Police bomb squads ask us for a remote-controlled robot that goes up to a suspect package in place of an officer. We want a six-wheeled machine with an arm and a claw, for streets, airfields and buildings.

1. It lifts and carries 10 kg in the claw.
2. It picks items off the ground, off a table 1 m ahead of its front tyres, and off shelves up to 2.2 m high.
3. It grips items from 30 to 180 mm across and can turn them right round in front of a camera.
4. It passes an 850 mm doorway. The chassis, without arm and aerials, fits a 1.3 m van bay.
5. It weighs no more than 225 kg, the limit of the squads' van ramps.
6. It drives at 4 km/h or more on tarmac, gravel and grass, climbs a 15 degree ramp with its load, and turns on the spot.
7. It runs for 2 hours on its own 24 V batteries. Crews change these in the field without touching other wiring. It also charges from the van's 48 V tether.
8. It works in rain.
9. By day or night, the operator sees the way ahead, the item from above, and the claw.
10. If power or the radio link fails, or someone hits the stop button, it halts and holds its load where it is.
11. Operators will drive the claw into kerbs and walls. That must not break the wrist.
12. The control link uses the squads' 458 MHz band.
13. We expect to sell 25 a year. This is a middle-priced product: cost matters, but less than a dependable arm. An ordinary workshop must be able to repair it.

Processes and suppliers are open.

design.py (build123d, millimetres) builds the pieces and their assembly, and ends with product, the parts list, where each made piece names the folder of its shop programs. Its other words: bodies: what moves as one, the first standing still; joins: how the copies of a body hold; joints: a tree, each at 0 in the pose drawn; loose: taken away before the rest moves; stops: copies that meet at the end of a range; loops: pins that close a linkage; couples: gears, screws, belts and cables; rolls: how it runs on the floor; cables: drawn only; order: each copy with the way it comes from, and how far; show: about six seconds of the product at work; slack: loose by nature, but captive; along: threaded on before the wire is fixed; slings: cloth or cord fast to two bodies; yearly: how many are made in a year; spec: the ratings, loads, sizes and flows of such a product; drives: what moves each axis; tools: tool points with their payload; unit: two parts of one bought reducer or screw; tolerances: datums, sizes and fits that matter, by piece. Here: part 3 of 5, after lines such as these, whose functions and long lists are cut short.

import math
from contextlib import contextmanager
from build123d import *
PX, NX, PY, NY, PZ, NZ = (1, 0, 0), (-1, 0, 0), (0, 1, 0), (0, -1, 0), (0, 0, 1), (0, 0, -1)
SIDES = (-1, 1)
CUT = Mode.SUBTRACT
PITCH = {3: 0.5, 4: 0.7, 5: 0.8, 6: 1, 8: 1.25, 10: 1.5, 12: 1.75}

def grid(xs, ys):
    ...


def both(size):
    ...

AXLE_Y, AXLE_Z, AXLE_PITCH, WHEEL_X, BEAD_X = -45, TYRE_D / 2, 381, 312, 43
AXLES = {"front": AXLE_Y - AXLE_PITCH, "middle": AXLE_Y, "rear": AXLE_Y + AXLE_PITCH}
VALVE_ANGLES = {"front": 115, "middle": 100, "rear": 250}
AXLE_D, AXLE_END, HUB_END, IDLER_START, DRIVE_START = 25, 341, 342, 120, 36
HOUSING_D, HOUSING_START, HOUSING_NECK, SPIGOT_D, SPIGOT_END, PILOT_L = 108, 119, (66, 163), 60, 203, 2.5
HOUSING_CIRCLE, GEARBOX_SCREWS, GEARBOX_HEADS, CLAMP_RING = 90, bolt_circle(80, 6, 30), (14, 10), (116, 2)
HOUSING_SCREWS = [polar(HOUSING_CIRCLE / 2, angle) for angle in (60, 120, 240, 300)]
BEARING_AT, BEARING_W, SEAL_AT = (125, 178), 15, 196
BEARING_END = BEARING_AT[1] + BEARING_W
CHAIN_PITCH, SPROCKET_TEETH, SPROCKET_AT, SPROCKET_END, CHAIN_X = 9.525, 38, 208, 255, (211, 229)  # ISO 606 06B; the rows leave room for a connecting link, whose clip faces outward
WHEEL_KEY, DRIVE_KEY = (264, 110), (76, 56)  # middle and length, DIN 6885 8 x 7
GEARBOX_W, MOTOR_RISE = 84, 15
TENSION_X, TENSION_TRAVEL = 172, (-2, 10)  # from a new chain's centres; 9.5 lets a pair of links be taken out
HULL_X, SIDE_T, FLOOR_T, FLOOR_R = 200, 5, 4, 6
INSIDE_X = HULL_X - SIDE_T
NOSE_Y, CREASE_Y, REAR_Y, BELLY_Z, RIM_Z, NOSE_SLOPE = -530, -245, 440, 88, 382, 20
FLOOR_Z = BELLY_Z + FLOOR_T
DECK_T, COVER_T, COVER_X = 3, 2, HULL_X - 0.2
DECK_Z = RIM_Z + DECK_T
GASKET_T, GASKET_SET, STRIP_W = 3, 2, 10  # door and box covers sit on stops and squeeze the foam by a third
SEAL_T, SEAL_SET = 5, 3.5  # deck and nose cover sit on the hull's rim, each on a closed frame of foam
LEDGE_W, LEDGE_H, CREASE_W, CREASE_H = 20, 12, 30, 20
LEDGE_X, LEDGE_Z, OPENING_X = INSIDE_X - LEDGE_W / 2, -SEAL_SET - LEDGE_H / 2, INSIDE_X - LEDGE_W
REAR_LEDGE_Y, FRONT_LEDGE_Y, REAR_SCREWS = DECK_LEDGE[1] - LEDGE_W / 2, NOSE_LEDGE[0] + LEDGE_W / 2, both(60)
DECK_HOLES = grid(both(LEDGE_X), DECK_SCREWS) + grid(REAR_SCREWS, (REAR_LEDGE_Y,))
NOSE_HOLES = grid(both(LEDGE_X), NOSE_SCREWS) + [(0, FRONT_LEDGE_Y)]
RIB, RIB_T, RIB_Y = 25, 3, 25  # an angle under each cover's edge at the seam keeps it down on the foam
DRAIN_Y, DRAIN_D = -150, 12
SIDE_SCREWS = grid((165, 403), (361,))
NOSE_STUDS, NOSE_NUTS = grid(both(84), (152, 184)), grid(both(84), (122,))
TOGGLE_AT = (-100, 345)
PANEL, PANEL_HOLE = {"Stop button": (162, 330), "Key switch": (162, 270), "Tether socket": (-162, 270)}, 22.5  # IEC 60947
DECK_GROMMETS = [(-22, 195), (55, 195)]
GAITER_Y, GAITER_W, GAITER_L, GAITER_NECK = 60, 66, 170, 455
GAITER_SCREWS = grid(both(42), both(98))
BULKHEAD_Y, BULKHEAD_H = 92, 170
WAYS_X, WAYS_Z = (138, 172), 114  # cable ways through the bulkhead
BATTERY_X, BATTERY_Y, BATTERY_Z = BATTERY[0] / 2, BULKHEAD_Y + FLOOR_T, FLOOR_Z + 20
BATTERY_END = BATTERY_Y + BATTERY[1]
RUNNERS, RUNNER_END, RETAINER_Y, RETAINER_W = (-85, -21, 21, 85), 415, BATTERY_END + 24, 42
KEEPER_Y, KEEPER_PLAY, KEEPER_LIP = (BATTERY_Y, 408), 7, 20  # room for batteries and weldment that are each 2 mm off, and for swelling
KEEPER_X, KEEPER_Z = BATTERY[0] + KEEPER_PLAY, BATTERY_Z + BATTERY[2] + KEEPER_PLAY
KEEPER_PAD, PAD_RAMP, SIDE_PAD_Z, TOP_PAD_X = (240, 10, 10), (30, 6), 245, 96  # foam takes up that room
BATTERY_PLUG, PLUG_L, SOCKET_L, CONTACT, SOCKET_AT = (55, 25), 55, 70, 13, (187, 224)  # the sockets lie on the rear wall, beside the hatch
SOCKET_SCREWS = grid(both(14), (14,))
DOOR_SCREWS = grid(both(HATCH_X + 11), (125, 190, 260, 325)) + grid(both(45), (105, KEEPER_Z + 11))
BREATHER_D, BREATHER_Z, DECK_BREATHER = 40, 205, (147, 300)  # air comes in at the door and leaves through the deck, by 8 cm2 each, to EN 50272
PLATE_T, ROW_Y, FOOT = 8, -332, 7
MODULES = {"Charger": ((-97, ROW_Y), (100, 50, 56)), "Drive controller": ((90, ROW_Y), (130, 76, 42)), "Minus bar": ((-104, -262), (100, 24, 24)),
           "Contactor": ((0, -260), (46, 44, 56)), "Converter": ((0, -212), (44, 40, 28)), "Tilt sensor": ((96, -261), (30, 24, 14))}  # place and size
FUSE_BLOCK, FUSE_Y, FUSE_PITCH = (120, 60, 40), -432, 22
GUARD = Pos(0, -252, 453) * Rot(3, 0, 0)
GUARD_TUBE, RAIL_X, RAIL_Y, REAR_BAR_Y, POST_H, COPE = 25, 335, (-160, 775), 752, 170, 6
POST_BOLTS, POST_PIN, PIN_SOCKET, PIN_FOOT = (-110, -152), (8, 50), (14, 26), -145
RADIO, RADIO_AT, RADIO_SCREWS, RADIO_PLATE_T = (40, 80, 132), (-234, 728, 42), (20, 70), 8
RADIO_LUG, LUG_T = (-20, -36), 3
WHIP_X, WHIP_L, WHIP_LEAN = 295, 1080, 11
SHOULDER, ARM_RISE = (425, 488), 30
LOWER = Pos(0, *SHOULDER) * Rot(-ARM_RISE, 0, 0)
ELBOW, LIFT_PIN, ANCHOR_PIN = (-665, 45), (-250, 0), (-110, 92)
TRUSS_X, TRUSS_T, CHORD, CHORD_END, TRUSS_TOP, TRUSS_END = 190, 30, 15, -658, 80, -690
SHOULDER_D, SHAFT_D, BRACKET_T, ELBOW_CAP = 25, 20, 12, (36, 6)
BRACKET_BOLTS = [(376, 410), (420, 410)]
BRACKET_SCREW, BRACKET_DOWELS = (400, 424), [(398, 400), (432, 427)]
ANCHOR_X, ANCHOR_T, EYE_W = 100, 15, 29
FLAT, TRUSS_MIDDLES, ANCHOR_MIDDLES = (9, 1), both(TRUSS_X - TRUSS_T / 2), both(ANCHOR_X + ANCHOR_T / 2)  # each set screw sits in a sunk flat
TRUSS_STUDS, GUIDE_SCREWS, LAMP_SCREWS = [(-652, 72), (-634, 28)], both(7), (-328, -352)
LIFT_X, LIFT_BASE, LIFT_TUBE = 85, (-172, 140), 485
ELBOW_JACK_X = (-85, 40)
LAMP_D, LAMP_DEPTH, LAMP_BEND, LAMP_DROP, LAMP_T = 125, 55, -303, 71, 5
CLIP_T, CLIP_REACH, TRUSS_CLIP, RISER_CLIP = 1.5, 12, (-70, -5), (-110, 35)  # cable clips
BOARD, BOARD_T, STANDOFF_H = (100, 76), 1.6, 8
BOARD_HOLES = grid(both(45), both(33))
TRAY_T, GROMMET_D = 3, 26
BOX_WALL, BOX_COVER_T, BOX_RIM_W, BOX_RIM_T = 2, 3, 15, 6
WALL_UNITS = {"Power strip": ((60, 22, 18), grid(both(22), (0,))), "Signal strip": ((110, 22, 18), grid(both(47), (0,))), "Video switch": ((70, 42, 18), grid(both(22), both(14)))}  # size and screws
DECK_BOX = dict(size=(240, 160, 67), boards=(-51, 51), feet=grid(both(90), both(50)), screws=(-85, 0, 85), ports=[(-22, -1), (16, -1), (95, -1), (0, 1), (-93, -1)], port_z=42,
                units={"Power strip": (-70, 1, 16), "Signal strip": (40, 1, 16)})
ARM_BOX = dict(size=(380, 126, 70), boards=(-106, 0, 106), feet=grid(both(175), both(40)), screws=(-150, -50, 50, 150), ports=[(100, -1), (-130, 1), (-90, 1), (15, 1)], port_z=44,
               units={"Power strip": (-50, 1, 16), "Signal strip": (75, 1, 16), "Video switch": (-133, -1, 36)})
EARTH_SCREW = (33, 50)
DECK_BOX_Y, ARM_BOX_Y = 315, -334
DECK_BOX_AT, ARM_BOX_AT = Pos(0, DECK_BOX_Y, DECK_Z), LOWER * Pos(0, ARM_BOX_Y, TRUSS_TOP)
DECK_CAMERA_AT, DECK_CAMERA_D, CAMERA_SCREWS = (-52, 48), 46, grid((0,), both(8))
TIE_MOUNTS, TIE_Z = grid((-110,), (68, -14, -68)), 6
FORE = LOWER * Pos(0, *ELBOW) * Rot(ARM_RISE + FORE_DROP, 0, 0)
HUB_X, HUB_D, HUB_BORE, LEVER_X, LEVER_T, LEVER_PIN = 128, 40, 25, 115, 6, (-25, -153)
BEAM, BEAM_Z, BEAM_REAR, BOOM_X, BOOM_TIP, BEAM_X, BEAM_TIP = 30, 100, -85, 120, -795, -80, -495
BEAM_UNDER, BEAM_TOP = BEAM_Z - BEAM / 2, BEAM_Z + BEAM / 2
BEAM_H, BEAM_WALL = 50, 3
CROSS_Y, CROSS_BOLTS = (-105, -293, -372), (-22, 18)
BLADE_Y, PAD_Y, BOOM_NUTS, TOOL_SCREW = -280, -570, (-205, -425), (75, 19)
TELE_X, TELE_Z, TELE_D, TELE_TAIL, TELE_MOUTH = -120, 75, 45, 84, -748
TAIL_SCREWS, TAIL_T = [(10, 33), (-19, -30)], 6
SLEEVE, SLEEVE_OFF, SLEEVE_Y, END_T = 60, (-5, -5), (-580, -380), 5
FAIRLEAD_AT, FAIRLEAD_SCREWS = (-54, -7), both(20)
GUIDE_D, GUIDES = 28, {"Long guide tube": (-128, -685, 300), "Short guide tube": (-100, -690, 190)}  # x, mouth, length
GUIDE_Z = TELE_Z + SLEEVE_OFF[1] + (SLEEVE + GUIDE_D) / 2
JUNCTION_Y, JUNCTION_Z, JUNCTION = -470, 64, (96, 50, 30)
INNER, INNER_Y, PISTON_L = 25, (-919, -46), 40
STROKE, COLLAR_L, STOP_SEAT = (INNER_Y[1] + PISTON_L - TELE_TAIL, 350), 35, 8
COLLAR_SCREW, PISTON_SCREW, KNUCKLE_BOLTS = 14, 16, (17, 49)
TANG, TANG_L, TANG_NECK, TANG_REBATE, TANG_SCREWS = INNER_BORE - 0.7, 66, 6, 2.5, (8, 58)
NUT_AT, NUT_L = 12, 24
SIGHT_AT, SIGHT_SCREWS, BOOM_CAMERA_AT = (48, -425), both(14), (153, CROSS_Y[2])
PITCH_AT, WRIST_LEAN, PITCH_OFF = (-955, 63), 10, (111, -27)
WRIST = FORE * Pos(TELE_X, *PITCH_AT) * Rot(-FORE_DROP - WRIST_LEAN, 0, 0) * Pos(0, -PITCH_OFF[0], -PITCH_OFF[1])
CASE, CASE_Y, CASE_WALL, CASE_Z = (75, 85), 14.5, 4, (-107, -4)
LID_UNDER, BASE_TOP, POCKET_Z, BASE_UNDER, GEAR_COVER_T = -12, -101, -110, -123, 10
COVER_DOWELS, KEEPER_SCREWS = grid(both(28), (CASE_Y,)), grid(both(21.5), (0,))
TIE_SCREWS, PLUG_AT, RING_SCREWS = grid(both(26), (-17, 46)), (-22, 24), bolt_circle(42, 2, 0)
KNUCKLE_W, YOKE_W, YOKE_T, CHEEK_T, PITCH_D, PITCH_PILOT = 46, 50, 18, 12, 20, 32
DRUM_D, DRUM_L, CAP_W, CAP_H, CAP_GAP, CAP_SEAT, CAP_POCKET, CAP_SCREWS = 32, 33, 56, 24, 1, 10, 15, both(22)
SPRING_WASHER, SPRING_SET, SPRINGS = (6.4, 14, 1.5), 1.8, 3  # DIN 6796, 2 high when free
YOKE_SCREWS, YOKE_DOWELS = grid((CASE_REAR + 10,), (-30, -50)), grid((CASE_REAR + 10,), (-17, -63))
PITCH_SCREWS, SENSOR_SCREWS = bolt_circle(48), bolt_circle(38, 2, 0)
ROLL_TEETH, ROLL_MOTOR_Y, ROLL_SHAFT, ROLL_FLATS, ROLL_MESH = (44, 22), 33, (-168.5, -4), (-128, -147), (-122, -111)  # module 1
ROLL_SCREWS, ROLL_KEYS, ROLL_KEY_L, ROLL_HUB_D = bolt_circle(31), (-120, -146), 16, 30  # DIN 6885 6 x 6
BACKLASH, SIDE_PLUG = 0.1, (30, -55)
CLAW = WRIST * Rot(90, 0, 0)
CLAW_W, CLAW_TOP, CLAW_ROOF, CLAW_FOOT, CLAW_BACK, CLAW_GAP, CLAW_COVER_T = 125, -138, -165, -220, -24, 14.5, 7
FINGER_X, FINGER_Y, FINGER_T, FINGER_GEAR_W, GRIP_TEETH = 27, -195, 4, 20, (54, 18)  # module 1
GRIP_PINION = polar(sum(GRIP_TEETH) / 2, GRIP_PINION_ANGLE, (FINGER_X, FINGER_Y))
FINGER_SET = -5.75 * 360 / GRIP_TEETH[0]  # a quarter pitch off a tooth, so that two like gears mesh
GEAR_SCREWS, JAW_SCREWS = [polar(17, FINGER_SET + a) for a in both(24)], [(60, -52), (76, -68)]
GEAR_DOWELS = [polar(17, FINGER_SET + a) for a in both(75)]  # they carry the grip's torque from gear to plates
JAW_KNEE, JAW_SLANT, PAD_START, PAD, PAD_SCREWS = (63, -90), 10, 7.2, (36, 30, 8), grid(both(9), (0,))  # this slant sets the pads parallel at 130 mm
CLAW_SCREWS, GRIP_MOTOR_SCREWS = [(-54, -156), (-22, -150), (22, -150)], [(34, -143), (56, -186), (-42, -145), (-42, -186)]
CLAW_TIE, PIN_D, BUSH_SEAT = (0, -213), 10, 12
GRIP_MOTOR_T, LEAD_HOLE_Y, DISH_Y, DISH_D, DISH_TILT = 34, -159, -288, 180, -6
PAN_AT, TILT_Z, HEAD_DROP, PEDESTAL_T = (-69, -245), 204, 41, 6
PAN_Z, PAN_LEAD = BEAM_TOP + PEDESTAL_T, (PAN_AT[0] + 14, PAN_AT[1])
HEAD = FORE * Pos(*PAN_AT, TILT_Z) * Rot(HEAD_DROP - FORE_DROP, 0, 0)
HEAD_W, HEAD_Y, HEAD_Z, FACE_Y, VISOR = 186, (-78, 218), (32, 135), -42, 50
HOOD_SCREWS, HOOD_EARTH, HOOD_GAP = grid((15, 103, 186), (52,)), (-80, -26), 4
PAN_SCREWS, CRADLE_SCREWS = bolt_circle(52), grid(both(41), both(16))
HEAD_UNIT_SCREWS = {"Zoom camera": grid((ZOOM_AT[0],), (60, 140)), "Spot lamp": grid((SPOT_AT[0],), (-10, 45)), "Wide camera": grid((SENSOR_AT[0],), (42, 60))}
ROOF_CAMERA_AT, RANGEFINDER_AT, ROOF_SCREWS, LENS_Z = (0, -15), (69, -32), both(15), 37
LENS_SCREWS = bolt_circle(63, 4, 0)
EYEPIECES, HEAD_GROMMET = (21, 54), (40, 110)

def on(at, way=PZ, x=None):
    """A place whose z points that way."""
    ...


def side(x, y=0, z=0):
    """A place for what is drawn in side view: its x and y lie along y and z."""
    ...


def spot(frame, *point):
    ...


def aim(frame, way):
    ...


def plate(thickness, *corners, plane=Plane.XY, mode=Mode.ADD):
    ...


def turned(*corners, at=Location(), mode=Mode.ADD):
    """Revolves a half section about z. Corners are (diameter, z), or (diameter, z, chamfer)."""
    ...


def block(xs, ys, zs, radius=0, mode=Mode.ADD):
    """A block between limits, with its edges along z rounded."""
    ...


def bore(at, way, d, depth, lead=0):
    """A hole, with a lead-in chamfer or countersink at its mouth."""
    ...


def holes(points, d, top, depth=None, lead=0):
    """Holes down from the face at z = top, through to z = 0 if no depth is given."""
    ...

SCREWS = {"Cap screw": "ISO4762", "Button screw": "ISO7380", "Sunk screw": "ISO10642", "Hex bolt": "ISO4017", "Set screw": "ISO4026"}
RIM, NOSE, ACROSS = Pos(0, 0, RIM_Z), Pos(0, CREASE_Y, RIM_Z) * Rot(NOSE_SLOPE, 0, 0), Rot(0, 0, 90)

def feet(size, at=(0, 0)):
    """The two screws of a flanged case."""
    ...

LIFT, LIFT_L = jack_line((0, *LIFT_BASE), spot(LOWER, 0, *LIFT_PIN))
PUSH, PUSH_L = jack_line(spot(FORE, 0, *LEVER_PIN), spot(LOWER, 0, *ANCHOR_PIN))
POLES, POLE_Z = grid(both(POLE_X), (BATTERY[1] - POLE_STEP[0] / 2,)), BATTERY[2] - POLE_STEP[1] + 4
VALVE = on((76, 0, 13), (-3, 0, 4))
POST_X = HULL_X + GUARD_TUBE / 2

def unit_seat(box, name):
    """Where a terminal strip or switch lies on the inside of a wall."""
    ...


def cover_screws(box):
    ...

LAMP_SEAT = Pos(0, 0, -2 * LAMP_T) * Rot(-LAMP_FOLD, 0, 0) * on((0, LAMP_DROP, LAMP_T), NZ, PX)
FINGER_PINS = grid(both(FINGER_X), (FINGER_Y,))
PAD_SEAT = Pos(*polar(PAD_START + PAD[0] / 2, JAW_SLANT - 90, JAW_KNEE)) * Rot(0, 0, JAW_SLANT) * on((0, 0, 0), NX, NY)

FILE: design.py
def make_pan_base():
    with BuildPart() as piece:
        turned((0, 0), (70, 0, 1), (70, 42, 3), (30.1, 42), (30.1, 20), (0, 20))
        for x, y in PAN_SCREWS:
            bore((x, y, 0), PZ, 6, 14)
    return piece.part


def make_pan_body():
    seat = PAN_Z + 42 - TILT_Z
    with BuildPart() as piece:
        turned((0, seat - 22), (30, seat - 22), (30, seat + 0.5), (46, seat + 0.5), (46, 0), (0, 0))
        turned((0, -46), (16, -46), (16, -35), (56, -35, 3), (56, 35, 3), (16, 35), (16, 46), (0, 46), at=side(0))
    return piece.part


def make_tilt_cradle():
    top = HEAD_Z[0]
    with BuildPart() as piece:
        plate(93, (-28, top), (-14, -20, 13), (14, -20, 13), (28, top), plane=Plane.YZ.offset(-46.5))
        block(both(35.1), both(30), (-30, top - 3), mode=CUT)
        bore((-47, 0, 0), PX, 16.1, 94)
        holes(CRADLE_SCREWS, 5, top, 12)
    return piece.part


# ---------------------------------------------------------------- where each copy sits, and how it gets there

places, bodies, joins, benches = {}, {"hull": []}, [], [[]]


def lay(piece, at, body="hull", to=(), how="weld"):
    """Notes a copy, its body and what it is joined to, and gives its name."""
    places.setdefault(piece, []).append(at)
    name = f"{piece}-{len(places[piece])}"
    bodies.setdefault(body, []).append(name)
    joins.extend([name, other, how] for other in ([to] if isinstance(to, str) else to))
    return name


def put(names, way=PZ, travel=60, **other):
    benches[-1].append({"put": names, **(other or {"from": list(way), "travel": travel})})
    return names


def fit(piece, at, body="hull", way=None, travel=60, to=(), how="weld"):
    """One copy in a step of its own; it comes from its own +z unless a way is given."""
    return put([lay(piece, at, body, to, how)], way or aim(at, PZ), travel)[0]


def fit_all(piece, ats, body="hull", travel=40, to=(), how="press", way=None):
    return put([lay(piece, at, body, to, how) for at in ats], way or aim(ats[0], PZ), travel)


def screws(piece, frame, points, z=0, body="hull", under=False):
    """Screws or nuts that bear on the face z of a frame."""
    length = int(piece.rpartition("x")[2]) if piece.split(" M")[0] in SCREWS else 14
    return fit_all(piece, [frame * on((x, y, z), NZ if under else PZ, PX) for x, y in points], body, length + 4)


@contextmanager
def bench(name, way=PZ, travel=200, **other):
    """What is built aside and then fitted as one."""
    benches.append([])
    yield
    steps = benches.pop()
    benches[-1].append({"group": name, "steps": steps})
    put(["@" + name], way, travel, **other)


def outward(s, x=0, y=0, z=0):
    """A place whose z points out of the robot on side s."""
    return on((s * x, y, z), (s, 0, 0), PY)


def bearing(size, at, housing, shaft, way):
    """housing and shaft are (body, copy); a shaft that comes later is joined then."""
    rings = [lay(f"Bearing {size} {ring} ring", at, body, name, "press") for ring, (body, name) in (("outer", housing), ("inner", shaft))]  # 6205 outer rings, 6804 inner rings and the lower 6802's inner ring are push fits
    return put(rings, way, 170)[1]


def shaft_ends(frame, half, body):
    for s in SIDES:
        fit("End washer", frame * outward(s, half), body, travel=20)
        screws("Button screw M8x20", frame * outward(s, half + 4), [(0, 0)], body=body)


NOSE_FACE, REAR_FACE = on((0, NOSE_Y, 0), NY, PX), on((0, REAR_Y, 0), NY, PX)
SOCKETS = [on((s * SOCKET_AT[0], REAR_Y - FLOOR_T, SOCKET_AT[1]), (-s, 0, 0), (0, 0, s)) for s in SIDES]
HAND = {-1: "right", 1: "left"}

def weld_hull():
    floor = fit("Hull floor", Pos(0, 0, BELLY_Z))
    walls = [fit("Hull side", side(s * (HULL_X - SIDE_T / 2) - SIDE_T / 2), way=(s, 0, 0), to=floor) for s in SIDES]  # TIG seams
    bulkhead = fit("Bulkhead", on((0, BATTERY_Y, FLOOR_Z), NY, PX), way=PZ, travel=400, to=[floor, *walls])
    fit("Electrics plate", Pos(0, 0, FLOOR_Z), travel=400, to=floor)
    fit_all("Battery runner", [Pos(x, 0, FLOOR_Z + LEDGE_W / 2) for x in RUNNERS], travel=400, to=floor, how="weld")
    fit_all("Battery keeper", [on((s * KEEPER_X, sum(KEEPER_Y) / 2, FLOOR_Z), (-s, 0, 0), PZ) for s in SIDES], travel=400, to=[floor, bulkhead], how="weld", way=PZ)
    crease = fit("Crease ledge", RIM * Pos(0, CREASE_Y, -SEAL_SET), travel=100, to=walls)  # the ledges' seams are tight, and laid from below
    for name, across, frame, y in (("Deck ledge", "Rear ledge", RIM, REAR_LEDGE_Y), ("Nose ledge", "Front ledge", NOSE, FRONT_LEDGE_Y)):
        ledges = [fit(name, frame * Pos(s * LEDGE_X, 0, LEDGE_Z), way=PZ, travel=100, to=[wall, crease]) for s, wall in zip(SIDES, walls)]
        fit(across, frame * Pos(0, y, LEDGE_Z) * ACROSS, travel=100, to=ledges)
    fit_all("Bulkhead grommet", [on((s * x, BULKHEAD_Y, WAYS_Z), NY) for s in SIDES for x in WAYS_X], to=bulkhead, how="snap")
    fit("Drain valve", on((0, DRAIN_Y, BELLY_Z), NZ, PX), travel=20, to=floor, how="snap")
    for s in SIDES:
        fit_all("Button screw M4x6", [outward(s, HULL_X, *at) for at in SIDE_SCREWS])
    fit_all("Nose stud", [NOSE_FACE * Pos(x, z, -FLOOR_T) for x, z in NOSE_STUDS], to=floor, way=PY)
    fit_all("Blind clinch nut M6", [NOSE_FACE * on((x, z, -FLOOR_T), NZ) for x, z in NOSE_NUTS], to=floor)
    fit_all("Door standoff", [REAR_FACE * on((x, z, FLOOR_T), NZ) for x, z in DOOR_SCREWS], to=floor, travel=8, way=NY)  # they stand proud, as stops for the door
    fit_all("Wing nut M6", [NOSE_FACE * Pos(x, z) * Rot(0, 0, 30 if x < 0 else 70) for x, z in NOSE_STUDS])


def wheel_frame(s, axle):
    return outward(s, 0, AXLES[axle], AXLE_Z) * Rot(0, 0, s * VALVE_ANGLES[axle])


def fit_axles():
    for s in SIDES:
        for axle, y in AXLES.items():
            body, inward, driven, turning = f"{HAND[s]} {axle} wheel", (-s, 0, 0), axle == "front", wheel_frame(s, axle)
            frame = outward(s, 0, y, AXLE_Z) * Rot(0, 0, 180 * driven)
            with bench(f"{HAND[s]} {axle} housing", path=[[-s * (160 if axle == "rear" else 32), 0, 0], *[[0, 48, 39], [0, 232, 0]] * driven, [0, 0, 400]]):
                housing = fit("Drive housing" if driven else "Axle housing", frame)
                if driven:
                    middle = HOUSING_START - GEARBOX_W / 2
                    put([lay("Drive gearmotor", side(s * middle, y, AXLE_Z)), lay("Drive sleeve", turning * Pos(0, 0, middle), body)], inward)
                    screws("Cap screw M8x80", frame, GEARBOX_SCREWS, INSIDE_X - 10)
            fit("Clamp ring", frame * Pos(0, 0, HULL_X))
            screws("Button screw M8x25", frame, HOUSING_SCREWS, HULL_X + CLAMP_RING[1])
            with bench(f"{HAND[s]} {axle} axle", (s, 0, 0)):  # both bearings are pressed on by their inner rings
                shaft = fit("Drive axle" if driven else "Axle", turning, body)
                bearing(6205, frame * Pos(0, 0, BEARING_AT[1]), ("hull", housing), (body, shaft), inward)
                fit("Bearing spacer", turning * Pos(0, 0, BEARING_AT[0] + BEARING_W), body, inward, 160)
                bearing(6205, frame * Pos(0, 0, BEARING_AT[0]), ("hull", housing), (body, shaft), inward)
                fit("Circlip 25", turning * Pos(0, 0, BEARING_AT[0] - 1.2), body, inward, 95 if driven else 20)
                if driven:
                    fit("Drive key", turning * on((AXLE_D / 2 - 4, 0, DRIVE_KEY[0]), PX, PZ), body, travel=20)
            fit("Circlip 52", frame * Pos(0, 0, BEARING_END), travel=160)
            fit("Shaft seal", frame * Pos(0, 0, SEAL_AT), travel=160, to=housing, how="press")
    for face, z in ((NOSE_FACE, 2), (REAR_FACE, -2)):
        for s in SIDES:
            put([lay("Jam nut M10", face * Pos(s * TENSION_X, AXLE_Z, FLOOR_T if z < 0 else -FLOOR_T - 5))], path=[[-15 * s, 15 * z, 0], [0, 0, 300]])
        screws("Washer M10", face, grid(both(TENSION_X), (AXLE_Z,)), under=z < 0)
        screws("Hex bolt M10x75", face, grid(both(TENSION_X), (AXLE_Z,)), z, under=z < 0)


def fit_hull_electrics():
    for name, (at, size) in MODULES.items():
        frame, aside = Pos(*at, FLOOR_Z + PLATE_T), [-0.2 * at[0], ROW_Y + 20 - at[1], 0]
        put([lay(name, frame)], path=[[0, 0, 62], aside, [0, 0, 300]])
        put([lay("Button screw M4x10", frame * Pos(*foot, 3)) for foot in feet(size)], path=[[0, 0, 80], aside, [0, 0, 300]])


def fit_switches():
    fuses = Pos(0, FUSE_Y, FLOOR_Z + PLATE_T) * ACROSS
    put([lay("Fuse block", fuses)], path=[[0, 0, 62], [0, 20, 0], [0, 0, 300]])
    put([lay("Button screw M4x10", fuses * Pos(*foot, 3)) for foot in feet(FUSE_BLOCK)], path=[[0, 0, 80], [0, 40, 0], [0, 0, 300]])
    for n, (s, socket) in enumerate(zip(SIDES, SOCKETS), 1):
        for at, way in (((s * KEEPER_X, BATTERY_Y + 5, SIDE_PAD_Z), (0, 0, s)), ((s * TOP_PAD_X, BATTERY_Y + 5, KEEPER_Z), NX)):
            pad = on(at, way, PY)
            put([lay("Keeper pad", pad, to=f"Battery keeper-{n}", how="glue")], path=[list(aim(pad, (0, 20, 0))), [0, 400, 0]])
        put([lay("Battery socket", socket)], path=[[-100 * s, 0, 0], [0, 100, 0]])
        screws("Button screw M4x12", socket * on((0, 0, 0), NY, PX), SOCKET_SCREWS, -FLOOR_T, under=True)
    for name, (x, z) in PANEL.items():
        fit(name, on((x, REAR_Y, z), PY, PX))
        put([lay("Panel nut M22", on((x, REAR_Y - FLOOR_T, z), NY, PX))], path=[[0, -60, 0], [-0.1 * x, 0, 0], [0, 0, 200]])
    for s in SIDES:
        put([lay("Toggle switch", outward(s, INSIDE_X, *TOGGLE_AT))], path=[[-65 * s, 0, 0], [0, 0, 200]])
        fit("Panel nut M12", outward(s, HULL_X, *TOGGLE_AT))


def fit_batteries():
    """Each battery is wired to its plug on the bench, so no tool comes near a pole inside the hull. The hull's wiring stays where it is."""
    for s in SIDES:
        frame = Pos(s * BATTERY_X, BATTERY_Y, BATTERY_Z)
        with bench(f"{HAND[s]} battery", PY, 400):
            fit("Battery", frame)
            for piece, pole in zip(("Pole terminal", "Pole fuse"), POLES):
                fit(piece, frame * Pos(*pole, POLE_Z))
    with bench("retainer", PY, 100):
        retainer = fit("Battery retainer", Pos(0, BATTERY_END, BATTERY_Z))
        fit("Battery pad", on((0, BATTERY_END + GASKET_SET, BATTERY_Z + 22), NY, PZ), to=retainer, how="glue")
    for piece, z in (("Wide washer M6", 0), ("Hex bolt M6x16", 1.6)):
        put([lay(piece, Pos(x, RETAINER_Y, BATTERY_Z + TRAY_T + z)) for x in RUNNERS[::3]], path=[[0, 0, 25], [0, 100, 0]])
    for n, (s, socket) in enumerate(zip(SIDES, SOCKETS), 1):
        put([lay("Battery plug", socket * Pos(0, 0, SOCKET_L), to=f"Battery socket-{n}", how="press")], path=[[-30 * s, 0, 0], [0, 100, 0]])
    with bench("door", PY, 60):
        outside = REAR_FACE * Pos(0, 0, -GASKET_SET - FLOOR_T)
        door = fit("Door", outside)
        fit("Door gasket", outside * Pos(0, 0, FLOOR_T), to=door, how="glue")
        fit("Breather", outside * on((0, BREATHER_Z, 0), NZ))
        fit("Panel nut M40", outside * Pos(0, BREATHER_Z, FLOOR_T))
    screws("Button screw M4x10", outside, DOOR_SCREWS, under=True)


def fit_lift_jacks():
    base = Pos(0, *LIFT_BASE)
    fit("Spacer 140", base * side(-70), way=aim(LIFT, PY), travel=450)
    for s in SIDES:
        frame = Pos(s * LIFT_X, 0, 0) * LIFT
        put([lay("Spacer 95", base * outward(s, ANCHOR_X))], path=[[0, 50, 60], [-30 * s, 60, 60], [0, 0, 300]])
        put([lay("Lift jack", frame * Rot(0, 90 + 90 * s, 0), f"{HAND[s]} lift jack"), lay("Lift rod", frame * Pos(0, LIFT_L, 0), f"{HAND[s]} lift rod")], aim(LIFT, PY), 450)
    fit("Base shaft", base * side(0), travel=420)
    shaft_ends(base, HULL_X, "hull")


def fit_box(name, box, frame, body):
    (w, d, h), up = box["size"], aim(frame, PZ)
    seat = h - BOX_COVER_T - GASKET_SET
    with bench(f"{name} tray", up):
        tray = fit(f"{name} tray", frame, body)
        ends = [fit(f"{name} end", frame * side(s * (w - BOX_WALL) / 2 - BOX_WALL / 2), body, (s, 0, 0), to=tray) for s in SIDES]  # tight TIG seams
        fit(f"{name} rim", frame * Pos(0, 0, seat - BOX_RIM_T), body, to=[tray, *ends])
        for x, s in box["ports"]:
            fit("Box grommet", frame * on((x, s * d / 2, box["port_z"]), (0, s, 0)), body, travel=20, to=tray, how="snap")
        for unit in box["units"]:
            wall = frame * unit_seat(box, unit)
            put([lay(unit, wall, body)], path=[list(aim(wall, (0, 0, 20))), list(aim(frame, (0, 0, 100)))])
            screws("Button screw M4x8", wall, WALL_UNITS[unit][1], -BOX_WALL, body, under=True)
        for s in SIDES * (box is ARM_BOX):
            fit("Button screw M4x10", frame * outward(s, w / 2, *EARTH_SCREW), body, travel=20)
            put([lay("Lock nut M4", frame * outward(-s, BOX_WALL - w / 2, *EARTH_SCREW), body)], path=[[-25 * s, 0, 0], list(aim(frame, (0, 0, 100)))])
        for at in box["boards"]:
            fit_all("Standoff", [frame * Pos(at + x, y) for x, y in BOARD_HOLES], body, to=tray, way=aim(frame, NZ))
            fit("Relay board", frame * Pos(at, 0, STANDOFF_H), body, travel=80)
            screws("Button screw M3x6", frame * Pos(at, 0), BOARD_HOLES, STANDOFF_H + BOARD_T, body)
    screws("Button screw M5x10", frame, box["feet"], BOX_WALL, body)
    fit(f"{name} gasket", frame * Pos(0, 0, seat), body)
    with bench(f"{name} cover", up, 100):
        cover = fit(f"{name} cover", frame * Pos(0, 0, h - BOX_COVER_T), body)
        if box is DECK_BOX:
            fit("Deck camera", frame * Pos(*DECK_CAMERA_AT, h))
            screws("Button screw M4x10", frame * Pos(*DECK_CAMERA_AT), CAMERA_SCREWS, h - BOX_COVER_T, under=True)
            fit_all("Tie mount", [frame * Pos(*at, h) for at in TIE_MOUNTS], to=cover, how="glue")
    screws("Button screw M4x12", frame, cover_screws(box), h, body)


def close_deck():
    along = aim(LIFT, PY)
    fit("Deck gasket", RIM * Pos(0, 0, -SEAL_SET), travel=400)
    with bench("deck", along, 400):
        deck = fit("Deck", RIM)
        fit("Cover rib", RIM * on((0, CREASE_Y + RIB_Y, 0), NZ, NX), to=deck, how="glue")  # structural adhesive leaves the sheet flat
        fit_all("Clinch nut M4", [RIM * on((s * LIFT_X + x, GAITER_Y + y, 0), NZ) for s in SIDES for x, y in GAITER_SCREWS], to=deck)
        fit_all("Clinch nut M5", [RIM * on((x, DECK_BOX_Y + y, 0), NZ) for x, y in DECK_BOX["feet"]], to=deck)
        fit("Breather", Pos(*DECK_BREATHER, DECK_Z))
        fit("Panel nut M40", on((*DECK_BREATHER, RIM_Z), NZ, PY))
    screws("Button screw M5x16", RIM, DECK_HOLES, DECK_T)
    fit_all("Deck grommet", [Pos(x, y, DECK_Z) for x, y in DECK_GROMMETS], to=deck, how="snap")
    fit_box("Deck box", DECK_BOX, DECK_BOX_AT, "hull")
    for s in SIDES:
        frame, jack = Pos(s * LIFT_X, GAITER_Y, DECK_Z), f"{HAND[s]} lift jack"
        gaiter = fit("Gaiter", frame, jack, along, 400, bodies[jack][0], "press")  # the clip squeezes its neck on, and its foot stays on the deck
        fit("Gaiter frame", frame * Pos(0, 0, 2), way=(0, 0.5, 0.87), travel=400)
        screws("Button screw M4x10", frame, GAITER_SCREWS, 2 + DECK_T)
        fit("Hose clip", Pos(s * LIFT_X, 0, 0) * LIFT * on((0, GAITER_NECK + 12, 0), PY, NZ), jack, along, 200, gaiter, "clamp")


def fit_guard():
    with bench("guard frame", travel=400):  # MIG seams
        rails = fit_all("Rail", [GUARD * on((x, RAIL_Y[0], 0), PY) for x in both(RAIL_X)])
        bar = fit("Rear bar", GUARD * Pos(0, REAR_BAR_Y, 0), way=aim(GUARD, PY), to=rails)
        for s, rail in zip(SIDES, rails):
            corner = GUARD * Pos(s * POST_X, 0, 0) * Rot(0, 0, 90 - 90 * s)
            arm = fit("Post arm", corner, way=aim(GUARD, NY), travel=200, to=rail)
            post = fit("Post", corner, way=aim(GUARD, NZ), to=arm)
            fit_all("Crush tube M8", [GUARD * outward(s, HULL_X, 0, z) for z in POST_BOLTS], to=post, how="weld")
            foot = GUARD * Pos(s * POST_X, -(GUARD_TUBE + PIN_SOCKET[0]) / 2, PIN_FOOT)
            fit("Pin socket", foot, way=aim(GUARD, NY), to=post)
            fit("Stay", side(s * (HULL_X + BRACKET_T + SIDE_T / 2) - SIDE_T / 2), way=NZ, to=bar)
            for y, way in zip(RAIL_Y, (NY, PY)):
                lay("Rail plug", GUARD * on((s * RAIL_X, y, 0), way), to=rail, how="press")
        fit("Radio bracket", GUARD * side(*RADIO_AT), way=PZ, to=bar)
        fit("Crush tube M8", GUARD * Pos(WHIP_X, REAR_BAR_Y, -GUARD_TUBE / 2), to=bar)
    for k, at in enumerate(places["Pin socket"], 1):
        fit("Dowel 8x50", at, to=f"Pin socket-{k}", how="press")
    for k, at in enumerate(places["Rail plug"], 1):
        put([f"Rail plug-{k}"], aim(at, PZ))
    for s in SIDES:
        fit_all("Button screw M8x40", [GUARD * outward(s, HULL_X + GUARD_TUBE, 0, z) for z in POST_BOLTS], travel=50)
        put([lay("Lock nut M8", GUARD * outward(-s, -INSIDE_X, 0, z)) for z in POST_BOLTS], path=[[-25 * s, 0, 0], [0, -60, 0], [0, 0, 300]])
        fit_all("Hex bolt M10x35", [outward(s, HULL_X + BRACKET_T + SIDE_T, *at) for at in BRACKET_BOLTS])
        fit_all("Lock nut M10", [outward(-s, -INSIDE_X, *at) for at in BRACKET_BOLTS], travel=20)
    fit("Nose gasket", NOSE * Pos(0, 0, -SEAL_SET), travel=200)
    with bench("nose cover", aim(NOSE, PZ)):
        cover = fit("Nose cover", NOSE)
        fit("Cover rib", NOSE * on((0, -RIB_Y, 0), NZ, PX), to=cover, how="glue")
    screws("Button screw M5x16", NOSE, NOSE_HOLES, COVER_T)


def fit_lower_arm():
    """The arm hangs from a hoist until its brackets are dowelled and screwed to the hull."""
    arm, up = "lower arm", aim(LOWER, PZ)
    with bench("lower arm", PZ, 400):
        fit("Shoulder shaft", LOWER * side(0), arm)
        for s in SIDES:
            fit("Anchor plate", LOWER * side(s * (ANCHOR_X + ANCHOR_T / 2) - ANCHOR_T / 2), arm, (s, 0, 0), 140)
            fit("Truss", LOWER * side(s * (TRUSS_X - TRUSS_T / 2) - TRUSS_T / 2), arm, (s, 0, 0), 80)
            fit_all("Button screw M6x45", [LOWER * outward(-s, TRUSS_T - TRUSS_X, *at) for at in TRUSS_STUDS], arm, 50)
            fit_all("Wing nut M6", [LOWER * outward(s, TRUSS_X, *at) for at in TRUSS_STUDS], arm)
            with bench(f"{HAND[s]} shoulder bracket", (s, 0, 0), 60):
                bracket = fit("Shoulder bracket", side(s * (HULL_X + BRACKET_T / 2) - BRACKET_T / 2))
                fit("Shoulder bush", outward(-s, -HULL_X, *SHOULDER), to=bracket, how="press")
        screws("Set screw M8x10", LOWER, grid(TRUSS_MIDDLES, (0,)), SHOULDER_D / 2 - FLAT[1] + 10, arm)
        screws("Set screw M8x10", LOWER * on((0, 0, 0), PY, PX), grid(ANCHOR_MIDDLES, (0,)), SHOULDER_D / 2 - FLAT[1] + 10, arm)
    for n, s in enumerate(SIDES, 1):
        fit_all("Dowel 6x16", [outward(s, INSIDE_X, *at) for at in BRACKET_DOWELS], to=f"Shoulder bracket-{n}")
        fit("Button screw M8x16", outward(-s, -INSIDE_X, *BRACKET_SCREW), travel=25)
    pin = LOWER * Pos(0, *LIFT_PIN)
    fit("Spacer 140", pin * side(-70), arm, up, 150)
    fit_all("Spacer 45", [pin * outward(s, ANCHOR_X + ANCHOR_T) for s in SIDES], arm, 150, way=up)
    fit("Arm shaft", pin * side(0), arm, travel=400)
    shaft_ends(pin, TRUSS_X, arm)


def fit_wheels():
    for s in SIDES:
        wheels = [(f"{HAND[s]} {axle} wheel", wheel_frame(s, axle), y) for axle, y in AXLES.items()]
        for body, frame, _ in wheels:
            fit("Wheel key", frame * on((AXLE_D / 2 - 4, 0, WHEEL_KEY[0]), PX, PZ), body, travel=30)
            fit("Sprocket", frame, body, travel=130)
        for x, y in zip(CHAIN_X, both(AXLE_PITCH / 2)):
            put([lay("Chain", side(s * x, AXLE_Y + y, AXLE_Z))], in_place="wound")  # laid round its sprockets and closed with a connecting link
        for body, frame, y in wheels:
            middle = frame * Pos(0, 0, WHEEL_X)
            rim = lay("Rim", middle, body)
            put([rim, lay("Tyre", side(s * WHEEL_X, y, AXLE_Z), body), lay("Valve", middle * VALVE, body, rim, "press")], (s, 0, 0), 150)  # the valve belongs to the inner tube
            fit("Wheel washer", frame * Pos(0, 0, HUB_END), body)
            fit("Lock washer M12", frame * Pos(0, 0, HUB_END + 8), body)
            screws("Cap screw M12x30", frame, [(0, 0)], HUB_END + 10.5, body)


def along_tube(y, way=NY):
    """A place on the telescope's axis."""
    return FORE * on((TELE_X, y, TELE_Z), way, PX)


def fit_pedestal():
    fore, up, foot, bolts = "forearm", aim(FORE, PZ), FORE * Pos(*PAN_AT, PAN_Z), grid(CROSS_BOLTS, CROSS_Y[1::-1])
    angle = FORE * Pos(*bolts[0], PAN_Z)
    with bench("pedestal", up, 60):
        fit("Pedestal", FORE * Pos(0, 0, BEAM_TOP), fore)
        put([lay("Pan base", foot, fore), lay("Pan body", FORE * Pos(*PAN_AT, TILT_Z), "neck"), lay("Tilt cradle", HEAD, "head")], up)
        screws("Sunk screw M6x16", foot, PAN_SCREWS, -PEDESTAL_T, fore, under=True)
    with bench("tool bracket", up, 30):
        fit("Tool bracket", angle, fore)
        fit("Button screw M6x12", angle * side(24, *TOOL_SCREW), fore, travel=20)
        fit("Wing nut M6", angle * outward(-1, -21, *TOOL_SCREW), fore, travel=20)
    fit("Wide washer M6", angle * Pos(0, 0, 3), fore, travel=20)
    screws("Button screw M6x50", angle, [(0, 0)], 4.6, fore)
    screws("Button screw M6x45", FORE, bolts[1:], PAN_Z, fore)
    screws("Lock nut M6", FORE, bolts, BEAM_UNDER, fore, under=True)


def build_forearm():
    fore, up, ahead, back = "forearm", aim(FORE, PZ), aim(FORE, NY), aim(FORE, PY)
    with bench("forearm", up, 300):  # MIG seams
        hub = fit("Elbow hub", FORE * side(-HUB_X), fore)
        riser = fit("Riser", FORE * side(BEAM_X - LEVER_T / 2), fore, NX, 80, hub)
        fit("Lever", FORE * side(-LEVER_X - LEVER_T), fore, NX, to=hub)
        cheek = fit("Lever with riser", FORE * side(LEVER_X), fore, to=hub)
        beam = fit("Beam", FORE * Pos(BEAM_X, 0, BEAM_TOP - BEAM_H / 2), fore, to=riser)
        boom = fit("Boom", FORE * Pos(BOOM_X, 0, BEAM_Z), fore, to=cheek)
        for y in CROSS_Y:
            cross = fit("Cross tube", FORE * Pos(0, y, BEAM_Z), fore, to=[beam, boom])
            fit_all("Crush tube M6", [FORE * Pos(x, y, BEAM_UNDER) for x in CROSS_BOLTS], fore, to=cross, how="weld")
        fit("Tool blade", FORE * side(BOOM_X + BEAM / 2, BLADE_Y), fore, to=boom)
        sleeve = fit("Sleeve", FORE * Pos(TELE_X + SLEEVE_OFF[0], 0, TELE_Z + SLEEVE_OFF[1]), fore, NX, to=beam)
        ends = [fit("Sleeve front", along_tube(SLEEVE_Y[0]), fore, to=sleeve), fit("Sleeve rear", along_tube(SLEEVE_Y[1] + END_T), fore, NX, 80, sleeve)]
        tube = fit("Outer tube", along_tube(TELE_MOUTH, PY), fore, travel=850, to=ends)
        fit("Tail plate", along_tube(TELE_TAIL), fore, back, to=tube)
        guides = {name: FORE * on((x, y, GUIDE_Z), PY) for name, (x, y, _) in GUIDES.items()}
        for name, at in guides.items():
            fit(name, at, fore, up, to=sleeve)
        fit("Guide cap", guides["Long guide tube"] * Pos(0, 0, GUIDES["Long guide tube"][2]), fore, to="Long guide tube-1", how="glue")
        for s in SIDES:
            fit("Elbow bush", FORE * outward(s, HUB_X), fore, to=hub, how="press")
        fit("Boom pad", FORE * Pos(BOOM_X, PAD_Y, BEAM_Z), fore, ahead, 300, boom, "glue")
        fit_all("Rivet nut M8", [FORE * Pos(BOOM_X, y, BEAM_TOP) for y in BOOM_NUTS], fore, to=boom, how="crimp")
        fit_pedestal()
    arm, elbow = "lower arm", LOWER * Pos(0, *ELBOW)
    for s in SIDES:
        fit("Thrust ring", elbow * outward(s, HUB_X + 3.2), arm, NZ, 100)
        fit("Spacer 15", elbow * outward(s, TRUSS_X - TRUSS_T - 15), arm, aim(LOWER, NY), 60)
    fit("Arm shaft", elbow * side(0), arm, travel=400)
    for s in SIDES:  # the caps keep the shaft in, and tie the trusses' tips together
        fit("Elbow cap", elbow * outward(s, TRUSS_X), arm, travel=30)
        screws("Sunk screw M8x20", elbow * outward(s, TRUSS_X), [(0, 0)], ELBOW_CAP[1], arm)
    screws("Set screw M8x10", elbow * on((0, 0, 0), NY, PX), grid(TRUSS_MIDDLES, (0,)), SHAFT_D / 2 - FLAT[1] + 10, arm)
    guide = LOWER * on((TRUSS_T / 2 - TRUSS_X, CHORD_END, 0), NY, PX)
    fit("Cable guide", guide, arm)
    screws("Button screw M4x12", guide, grid((0,), GUIDE_SCREWS), 3, arm)


def fit_elbow_jacks():
    for s, x in zip(SIDES, ELBOW_JACK_X):
        frame, jack = Pos(x, 0, 0) * PUSH, f"{HAND[s]} elbow jack"
        put([lay("Elbow jack", frame, jack), lay("Elbow jack tube", frame * on((0, 92, 0), PY), jack), lay("Elbow motor", frame * side(27, 57, 40), jack),
             lay("Elbow rod", frame * Pos(0, PUSH_L, 0), f"{HAND[s]} elbow rod")], aim(LOWER, PZ), 60)
    for pin, body, shaft, half, way in ((LOWER * Pos(0, *ANCHOR_PIN), "lower arm", "Anchor shaft", ANCHOR_X + ANCHOR_T, PZ), (FORE * Pos(0, *LEVER_PIN), "forearm", "Lever shaft", LEVER_X + LEVER_T, NZ)):
        fit("Spacer 95", pin * side(ELBOW_JACK_X[0] + 15), body, way)
        fit("Spacer 45", pin * side(ELBOW_JACK_X[1] + 15), body, way)
        if body == "forearm":
            fit_all("Spacer 15", [pin * outward(s, LEVER_X - 15) for s in SIDES], body, way=way)
        fit(shaft, pin * side(0), body, travel=260)
        shaft_ends(pin, half, body)
    fit_box("Arm box", ARM_BOX, ARM_BOX_AT, "lower arm")


LEAD_CLIPS = [FORE * on((TELE_X, INNER_Y[0] + y, TELE_Z + INNER / 2), PZ, way) for y, way in zip(KNUCKLE_BOLTS, (PX, NX))]


def fit_telescope():
    fore, slider, ahead, back = "forearm", "slider", aim(FORE, NY), aim(FORE, PY)
    head, mouth, tail = along_tube(INNER_Y[1], PY), along_tube(TELE_MOUTH, PY), along_tube(TELE_TAIL)
    with bench("slider", ahead, 800):
        fit("Inner tube", FORE * Pos(TELE_X, 0, TELE_Z), slider)
        piston = fit("Piston", head, slider)
        fit("Lead nut", head * Pos(0, 0, NUT_AT), slider)
        fit("Circlip 22", head * Pos(0, 0, NUT_AT + NUT_L), slider, travel=20)
        screws("Set screw M5x6", head * on((0, 0, NUT_AT + NUT_L / 2), PY), [(0, 0)], 17, slider)
        for s in SIDES:
            screws("Button screw M4x6", head * outward(s, INNER / 2, 0, -PISTON_SCREW), [(0, 0)], body=slider)
        fit("Stop tube", head * on((0, 0, STOP_SEAT), NZ), slider, travel=900, to=piston, how="glue")
    fit("Collar", mouth, fore, ahead, 230)
    for s in SIDES:
        screws("Button screw M4x8", mouth * outward(s, TELE_D / 2, 0, COLLAR_SCREW), [(0, 0)], body=fore)
    put([lay("Telescope gearbox", tail, fore), lay("Telescope motor", tail * on((28, 36, -34), PX), fore), lay("Lead screw", tail, "lead screw")], back, 520)  # the screw winds into its nut
    screws("Cap screw M6x16", tail, TAIL_SCREWS, TAIL_T, fore)
    axis = FORE * side(TELE_X, *PITCH_AT)
    with bench("knuckle", ahead, 100):
        knuckle = fit("Knuckle", axis, slider)
        fit("Pitch pin", axis * Pos(0, 0, -YOKE_W / 2 - 8), slider, NX, to=knuckle, how="press")
        middle = axis * Pos(0, 0, (KNUCKLE_W - DRUM_L) / 2)
        drum = fit("Clutch drum", middle * Pos(0, 0, -DRUM_L / 2), slider, ahead, to=knuckle, how="clamp")
        fit("Clutch cap", middle, slider, ahead, to=drum, how="clamp")
        seat, bolts = middle * on((-CAP_SEAT, 0, 0), NX, PY), grid(CAP_SCREWS, (0,))
        for k in range(SPRINGS):
            fit_all("Spring washer M6", [seat * Pos(*at, (k + 0.5) * SPRING_SET) * Rot(180 * k, 0, 0) for at in bolts], slider, way=ahead)
        screws("Cap screw M6x30", seat, bolts, SPRINGS * SPRING_SET, slider)
    cross = [FORE * on((TELE_X, INNER_Y[0] + y, TELE_Z), NZ, PX) for y in KNUCKLE_BOLTS]
    fit_all("Button screw M6x35", [at * Pos(0, 0, INNER / 2) for at in cross], slider)
    fit_all("Button screw M5x12", [FORE * side(TELE_X + INNER / 2, INNER_Y[0] + y, TELE_Z) for y in TANG_SCREWS], slider, 16)
    fit_all("Cable clip 6", LEAD_CLIPS, slider)
    fit_all("Wing nut M6", [at * Pos(0, 0, CLIP_T) for at in LEAD_CLIPS], slider)


def roll_key(n):
    return WRIST * on((0, -6.5, ROLL_KEYS[n]), NY, PZ)

def build_wrist():
    wrist, up, down = "wrist", aim(WRIST, PZ), aim(WRIST, NZ)
    motor = WRIST * Pos(0, ROLL_MOTOR_Y, 0)
    with bench("wrist", aim(WRIST, NY)):
        case = fit("Wrist case", WRIST * Pos(0, CASE_Y, 0), wrist)
        yoke = fit("Yoke", WRIST * side(0), wrist, aim(WRIST, PY), to=case)  # TIG seam
        for s in SIDES:
            fit_all("Dowel 6x24", [WRIST * outward(s, YOKE_W / 2 - 12, *at) for at in YOKE_DOWELS], wrist, to=yoke)
        fit("Side plug", WRIST * on((-CASE[0] / 2, *SIDE_PLUG), NX), wrist, to=case, how="snap")
        with bench("roll drive", down):
            base = fit("Wrist base", WRIST, wrist)
            fit_all("Dowel 4x16", [WRIST * on((*at, BASE_UNDER + 9), NZ) for at in COVER_DOWELS], wrist, to=base)
            ring = bearing(6802, motor * Pos(0, 0, BASE_TOP - 7), (wrist, base), ("roll pinion", ()), up)
            pinion = fit("Roll pinion", motor, "roll pinion", down, to=ring, how="press")  # against a drift on the inner ring
            ring = bearing(6804, WRIST * Pos(0, 0, BASE_TOP - 7), (wrist, base), ("claw", ()), up)
            fit("Bearing keeper", WRIST * Pos(0, 0, BASE_TOP), wrist)
            screws("Button screw M4x10", WRIST, KEEPER_SCREWS, BASE_TOP + 3, wrist)
            put([lay("Roll gearmotor", motor * Pos(0, 0, BASE_TOP), wrist), lay("Roll motor shaft", motor * Pos(0, 0, BASE_TOP), "roll pinion")], up)
            screws("Sunk screw M3x16", motor, ROLL_SCREWS, POCKET_Z, wrist, under=True)
            with bench("roll shaft", down):
                shaft = fit("Roll shaft", WRIST, "claw", to=ring, how="press")
                fit("Roll key", roll_key(0), "claw", travel=20)
                fit("Roll gear", WRIST * Rot(0, 0, -90), "claw", down, 70)
                screws("Set screw M5x6", WRIST * on((0, 0, ROLL_FLATS[0]), PY), [(0, 0)], 15, "claw")
            fit("Circlip 20", WRIST * Pos(0, 0, BASE_TOP), "claw", travel=110)
        with bench("wrist lid", up):
            lid = fit("Wrist lid", WRIST, wrist)
            bearing(6804, WRIST * Pos(0, 0, LID_UNDER), (wrist, lid), ("claw", shaft), down)
        screws("Cap screw M5x110", WRIST, TIE_SCREWS, 0, wrist)
        with bench("gear cover", down, 60):
            cover = fit("Gear cover", WRIST * Pos(0, 0, BASE_UNDER - GEAR_COVER_T), wrist)
            bearing(6802, motor * Pos(0, 0, BASE_UNDER - 5), (wrist, cover), ("roll pinion", pinion), up)
        screws("Button screw M5x20", WRIST, TIE_SCREWS, BASE_UNDER - GEAR_COVER_T, wrist, under=True)
        put([lay("Slip ring", WRIST, wrist), lay("Slip ring rotor", WRIST * Pos(0, 0, -16), "claw", shaft, "glue")], up)
        screws("Button screw M3x8", WRIST, RING_SCREWS, 2, wrist)
        fit("Wrist plug", WRIST * Pos(*PLUG_AT), wrist)
    outer = YOKE_W / 2 + CHEEK_T
    with bench("bearing cheek", NX, 60):
        cheek = fit("Bearing cheek", WRIST * side(-outer), wrist)
        bearing(6902, WRIST * side(-YOKE_W / 2 - 7, *PITCH_OFF), (wrist, cheek), ("slider", "Pitch pin-1"), PX)
    with bench("motor cheek", PX, 80):
        fit("Motor cheek", WRIST * side(YOKE_W / 2), wrist)
        put([lay("Pitch gearmotor", WRIST * side(outer, *PITCH_OFF), wrist), lay("Pitch output", FORE * side(TELE_X + outer, *PITCH_AT), "slider")], PX)
        screws("Sunk screw M5x20", WRIST * side(YOKE_W / 2, *PITCH_OFF), PITCH_SCREWS, 0, wrist, under=True)
    for s in SIDES:
        screws("Cap screw M8x25", WRIST * side(s * outer), YOKE_SCREWS, 0, wrist, under=s < 0)
    fit("Sensor magnet", FORE * on((TELE_X - YOKE_W / 2 - 8, *PITCH_AT), NX), "slider", to="Pitch pin-1", how="glue")
    sensor = WRIST * on((-outer, *PITCH_OFF), NX, NY)
    fit("Pitch sensor", sensor, wrist)
    screws("Button screw M3x8", sensor, SENSOR_SCREWS, 3, wrist)


def build_claw():
    claw, front, down = "claw", aim(CLAW, PZ), aim(WRIST, NZ)
    face, bushes = CLAW_GAP + CLAW_COVER_T, [CLAW * on((*GRIP_PINION, s * (CLAW_GAP - 0.5)), (0, 0, s)) for s in SIDES]
    fit("Roll key", roll_key(1), claw, travel=20)
    with bench("claw body", down, 60):
        block_ = fit("Claw body", CLAW, claw)
        fit_all("Finger pin", [CLAW * Pos(x, y, CLAW_BACK) for x, y in FINGER_PINS], claw, 60, block_)
        fit("Pinion bush", bushes[0], claw, to=block_, how="press")
    fit("Circlip 20", WRIST * on((0, 0, CLAW_ROOF), NZ), claw, travel=70)
    screws("Set screw M6x12", WRIST * on((0, 0, ROLL_FLATS[1]), PY), [(0, 0)], 21, claw)
    for s in SIDES:
        body, pivot, half = f"{HAND[s]} finger", CLAW * Pos(s * FINGER_X, FINGER_Y), FINGER_GEAR_W / 2
        finger = pivot * Rot(0, 90 - 90 * s, 0)
        with bench(body, front, 60):
            gear = fit("Finger gear", pivot * Rot(0, 0, (180 - 2 * FINGER_SET) * (s < 0)), body)
            fit("Finger bush", pivot * Pos(0, 0, -half), body, to=gear, how="press")
            fit_all("Dowel 5x28", [finger * Pos(*at, -half - FINGER_T) for at in GEAR_DOWELS], body, to=gear)
            fit("Finger plate A", finger * Pos(0, 0, half), body)
            screws("Sunk screw M4x12", finger, GEAR_SCREWS, half + FINGER_T, body)
            fit("Jaw", finger * Pos(0, 0, -half), body, aim(finger, NZ))
            fit("Jaw pad", finger * PAD_SEAT, body, travel=20)
            screws("Button screw M4x12", finger * PAD_SEAT, PAD_SCREWS, 2, body)
            fit("Finger plate B", finger * Pos(0, 0, -half - FINGER_T), body, aim(finger, NZ))
            screws("Sunk screw M4x12", finger, GEAR_SCREWS, -half - FINGER_T, body, under=True)
            screws("Button screw M5x35", pivot, [(s * x, y) for x, y in JAW_SCREWS], half + FINGER_T, body)
            screws("Lock nut M5", pivot, [(s * x, y) for x, y in JAW_SCREWS], -half - FINGER_T, body, under=True)
    pinion = CLAW * Pos(*GRIP_PINION) * Rot(0, 0, 180 / GRIP_TEETH[1])
    fit("Grip pinion", pinion, "grip pinion")
    fit("Claw spacer", CLAW * Pos(*CLAW_TIE, -CLAW_GAP), claw)
    with bench("claw cover", front, 60):
        cover = fit("Claw cover", CLAW * Pos(0, 0, CLAW_GAP), claw)
        fit("Pinion bush", bushes[1], claw, to=cover, how="press")
    screws("Sunk screw M4x45", CLAW, [CLAW_TIE], face, claw)
    screws("Sunk screw M5x20", CLAW, CLAW_SCREWS, face, claw)
    put([lay("Grip gearmotor", CLAW * Pos(0, 0, face), claw), lay("Grip motor shaft", pinion * Pos(0, 0, face), "grip pinion")], front)
    screws("Button screw M4x40", CLAW, GRIP_MOTOR_SCREWS, face + GRIP_MOTOR_T, claw)


def build_head():
    head, up, floor = "head", aim(HEAD, PZ), HEAD_Z[0]
    with bench("head tray", up, 60):
        tray = fit("Head tray", HEAD, head)
        for s in SIDES:
            fit_all("Clinch nut M4", [HEAD * outward(-s, COVER_T + TRAY_T - HEAD_W / 2, *at) for at in HOOD_SCREWS], head, to=tray)
        for name, y, way in (("Face gasket", FACE_Y + TRAY_T + SEAL_T, 1), ("Hood gasket", HEAD_Y[1] - TRAY_T, -1)):
            put([lay(name, HEAD * on((0, y, 0), NY, PX), head, tray, "glue")], path=[list(aim(HEAD, (0, 5 * way, 0))), list(aim(HEAD, (0, 0, 130)))])
    screws("Button screw M5x12", HEAD, CRADLE_SCREWS, floor + TRAY_T, head)
    fit("Deck grommet", HEAD * Pos(*HEAD_GROMMET, floor + TRAY_T), head, to=tray, how="snap")
    for name, points in HEAD_UNIT_SCREWS.items():
        put([lay(name, HEAD, head)], path=[list(aim(HEAD, (0, 8, 0))), list(aim(HEAD, (0, 0, 130)))])
        screws("Button screw M4x10", HEAD, points, floor, head, under=True)
    with bench("hood", up):
        fit("Head hood", HEAD, head)
        screws("Button screw M4x10", HEAD, [HOOD_EARTH], HEAD_Z[1], head)
        screws("Lock nut M4", HEAD, [HOOD_EARTH], HEAD_Z[1] - COVER_T, head, under=True)
        camera, finder = (HEAD * Pos(*at, HEAD_Z[1]) for at in (ROOF_CAMERA_AT, RANGEFINDER_AT))
        fit("Roof camera", camera, head)
        put([lay("Rangefinder", finder, head), *[lay("Rangefinder lens", finder * on((0, -34, z), NY), head) for z in EYEPIECES]], up)
        for frame in (camera, finder):
            screws("Button screw M4x10", frame, grid((0,), ROOF_SCREWS), -COVER_T, head, under=True)
        lens = camera * on((0, -38, LENS_Z), NY, PX)
        ring = fit("Lens ring", lens, head)
        fit("Window", lens * Pos(0, 0, 14), head, to=ring, how="glue")
        screws("Button screw M3x25", lens, LENS_SCREWS, 20, head)
    for s in SIDES:
        fit_all("Button screw M4x8", [HEAD * outward(s, HEAD_W / 2, *at) for at in HOOD_SCREWS], head)


LAMP_BRACKET = LOWER * Pos(TRUSS_X - TRUSS_T / 2, LAMP_BEND, -CHORD)
LAMP = LAMP_BRACKET * LAMP_SEAT
TRUNK_CLIP, FOREARM_CLIP = LOWER * on((TRUSS_T - TRUSS_X, *TRUSS_CLIP), PX, PZ), FORE * on((BEAM_X + LEVER_T / 2, *RISER_CLIP), PX, PZ)
TOOL_PLUG, DISH = Pos(60, -493, 636), WRIST * Pos(0, 0, DISH_Y) * Rot(DISH_TILT, 0, 0)


def fit_equipment():
    fore, arm, down, under = "forearm", "lower arm", aim(FORE, NZ), BEAM_UNDER - PEDESTAL_T
    with bench("sight", down, 100):
        fit("Sight bracket", FORE * Pos(0, 0, under), fore)
        fit("Sight camera", FORE * Pos(*SIGHT_AT, under), fore, down)
        screws("Cap screw M6x16", FORE * Pos(*SIGHT_AT), grid((0,), SIGHT_SCREWS), BEAM_UNDER, fore)
        fit("Boom camera", FORE * Pos(*BOOM_CAMERA_AT, BEAM_UNDER), fore)
        screws("Button screw M4x12", FORE * Pos(*BOOM_CAMERA_AT), CAMERA_SCREWS, under, fore, under=True)
    screws("Cap screw M6x45", FORE, grid(CROSS_BOLTS, CROSS_Y[2:]), under, fore, under=True)
    screws("Wing nut M6", FORE, grid(CROSS_BOLTS, CROSS_Y[2:]), BEAM_TOP, fore)
    flank = FORE * on((TELE_X + SLEEVE_OFF[0] - SLEEVE / 2, JUNCTION_Y, JUNCTION_Z), NX, PY)
    fit_all("Rivet nut M4", [flank * Pos(*at) for at in feet(JUNCTION)], fore, to="Sleeve-1", how="crimp")
    fit("Junction box", flank * Pos(0, 0, 1), fore)
    screws("Button screw M4x12", flank, feet(JUNCTION), 4, fore)
    fairlead = along_tube(SLEEVE_Y[0] - END_T) * Pos(*FAIRLEAD_AT)
    fit("Fairlead", fairlead, fore)
    screws("Button screw M4x10", fairlead, grid(FAIRLEAD_SCREWS, (0,)), 6, fore)
    fit("Tool plug", TOOL_PLUG, "tool plug", NZ)
    fit("Lamp bracket", LAMP_BRACKET, arm, aim(LOWER, NZ))
    screws("Button screw M5x16", LOWER, grid((TRUSS_X - TRUSS_T / 2,), LAMP_SCREWS), -CHORD - LAMP_T, arm, under=True)
    put([lay("Work lamp", LAMP, arm), lay("Lamp bulb", LAMP * Pos(0, 0, 16), arm), lay("Lamp bezel", LAMP * Pos(0, 0, LAMP_DEPTH - 5), arm),
         lay("Lamp glass", LAMP * Pos(0, 0, LAMP_DEPTH - 5), arm)], NY)
    screws("Button screw M8x16", LAMP, [(0, 0)], -LAMP_T, arm, under=True)
    for name, at, body, screw, path in (("Cable clip 13", TRUNK_CLIP, arm, "Hex bolt M6x12", [[29, 0, 0], [0, 150, 150]]),
                                        ("Cable clip 9", FOREARM_CLIP, fore, "Button screw M6x8", [[140, 0, 0], [0, -80, -20], [0, 0, 200]])):
        for piece, seat in ((name, at), (screw, at * Pos(0, 0, CLIP_T))):
            put([lay(piece, seat, body)], path=path)
    radio = GUARD * Pos(*RADIO_AT)
    fit("Radio", radio, travel=200)
    screws("Button screw M4x16", GUARD * side(*RADIO_AT), grid((0,), RADIO_SCREWS), RADIO_PLATE_T)
    screws("Button screw M5x10", GUARD * side(*RADIO_AT), [RADIO_LUG], -LUG_T, under=True)
    fit("Short aerial", radio * Pos(-RADIO[0] / 2, 0, RADIO[2]))
    fit("Whip aerial", GUARD * Pos(WHIP_X, REAR_BAR_Y, GUARD_TUBE / 2))
    screws("Lock nut M8", GUARD, [(WHIP_X, REAR_BAR_Y)], -GUARD_TUBE / 2, under=True)
    fit("Dish", DISH, "dish", aim(DISH, NY), 150)


# A cross shaft is fed in as its eyes and spacers are offered up, one at a time; the order lists them first
# Screws that have no lock nut go in with thread locker. Whatever passes through the hull is bedded in sealant
for stage in (weld_hull, fit_hull_electrics, fit_axles, fit_switches, fit_lift_jacks, close_deck, fit_lower_arm, fit_guard, fit_wheels,
              build_forearm, fit_elbow_jacks, fit_telescope, build_wrist, build_claw, build_head, fit_equipment, fit_batteries):
    stage()


def copies(piece, shape):
    return [at * shape for at in places[piece]]


# ---------------------------------------------------------------- product

SHEET, ALU, STEEL, C45, SHAFTING, GEAR_STEEL = "aluminium 5052-H32", "aluminium 6061-T6", "mild steel S235", "steel C45", "hardened shaft steel", "alloy steel 42CrMo4"
BRONZE, ACETAL = "phosphor bronze", "acetal (POM)"
FOAM = "foam"  # closed-cell EPDM
GREY, BLACK, BRIGHT, DARK, ZINC, STAINLESS, RUBBER, YELLOW_ZINC = "#d5d7de paint", "#17181f paint", "aluminium", "blackened steel", "zinc steel", "stainless steel", "black rubber", "#b9ae84 paint"

WHEEL = "pneumatic wheel 350 x 140 with lugged tyre, tube and keyed steel rim"
DRIVE = "DC motor 24 V 750 W with brake and 40:1 worm gearbox, hollow shaft 25"
LIFT_JACK = "linear actuator 24 V 150 W, 2.2 kN, 320 mm stroke, with load brake, end switches and potentiometer"
ELBOW_JACK = "worm-driven linear actuator 24 V 160 W, 3 kN, 255 mm stroke, with end switches and potentiometer"
TELESCOPE_DRIVE = "screw jack with DC motor 24 V 120 W, 10:1 worm gearbox, geared end switches and potentiometer, lead screw Tr12x3 on thrust bearings and travelling nut"
PITCH_DRIVE = "DC motor 24 V 40 W with brake and 1200:1 planetary gearbox, 50 N m, keyed shaft 20"
ROLL_DRIVE = "DC motor 24 V 30 W with spring-applied brake and 370:1 planetary gearbox, 10 N m"
GRIP_DRIVE = "DC motor 24 V 60 W with flat 400:1 worm gearbox, 20 N m, hollow output 10 mm square"
SLIP_RING = "capsule slip ring, 4 ways 5 A, with absolute angle sensor 5 V"
PAN_TILT = "sealed pan-tilt actuator 12 V 15 W, with brakes and encoders"
RANGEFINDER = "laser rangefinder 12 V 3 W"
WORK_LAMP = "halogen work lamp 24 V 35 W"


def made(material, finish):
    return {"material": material, "finish": finish}


def bought(name, finish, grams, material=ALU, **more):
    return {"bought": name, "finish": finish, "grams": grams, "material": material, **more}


def hardware(name):
    return {"bought": name, "finish": STAINLESS, "material": "stainless steel 304"}


def tapped(d, points, z, depth, frame=Location()):
    return [{"male": False, "d": d, "pitch": PITCH.get(d, 1), "from": spot(frame, x, y, z), "to": spot(frame, x, y, z + depth)} for x, y in points]


def stud(d, pitch, end):
    return [{"male": True, "d": d, "pitch": pitch, "from": [0, 0, 0], "to": [0, 0, end]}]


def hinge(name, base, moves, frame, axis, span=None):
    return {"name": name, "type": "hinge", "on": base, "moves": moves, "at": tuple(frame.position), "axis": aim(frame, axis), **({"range": span} if span else {})}
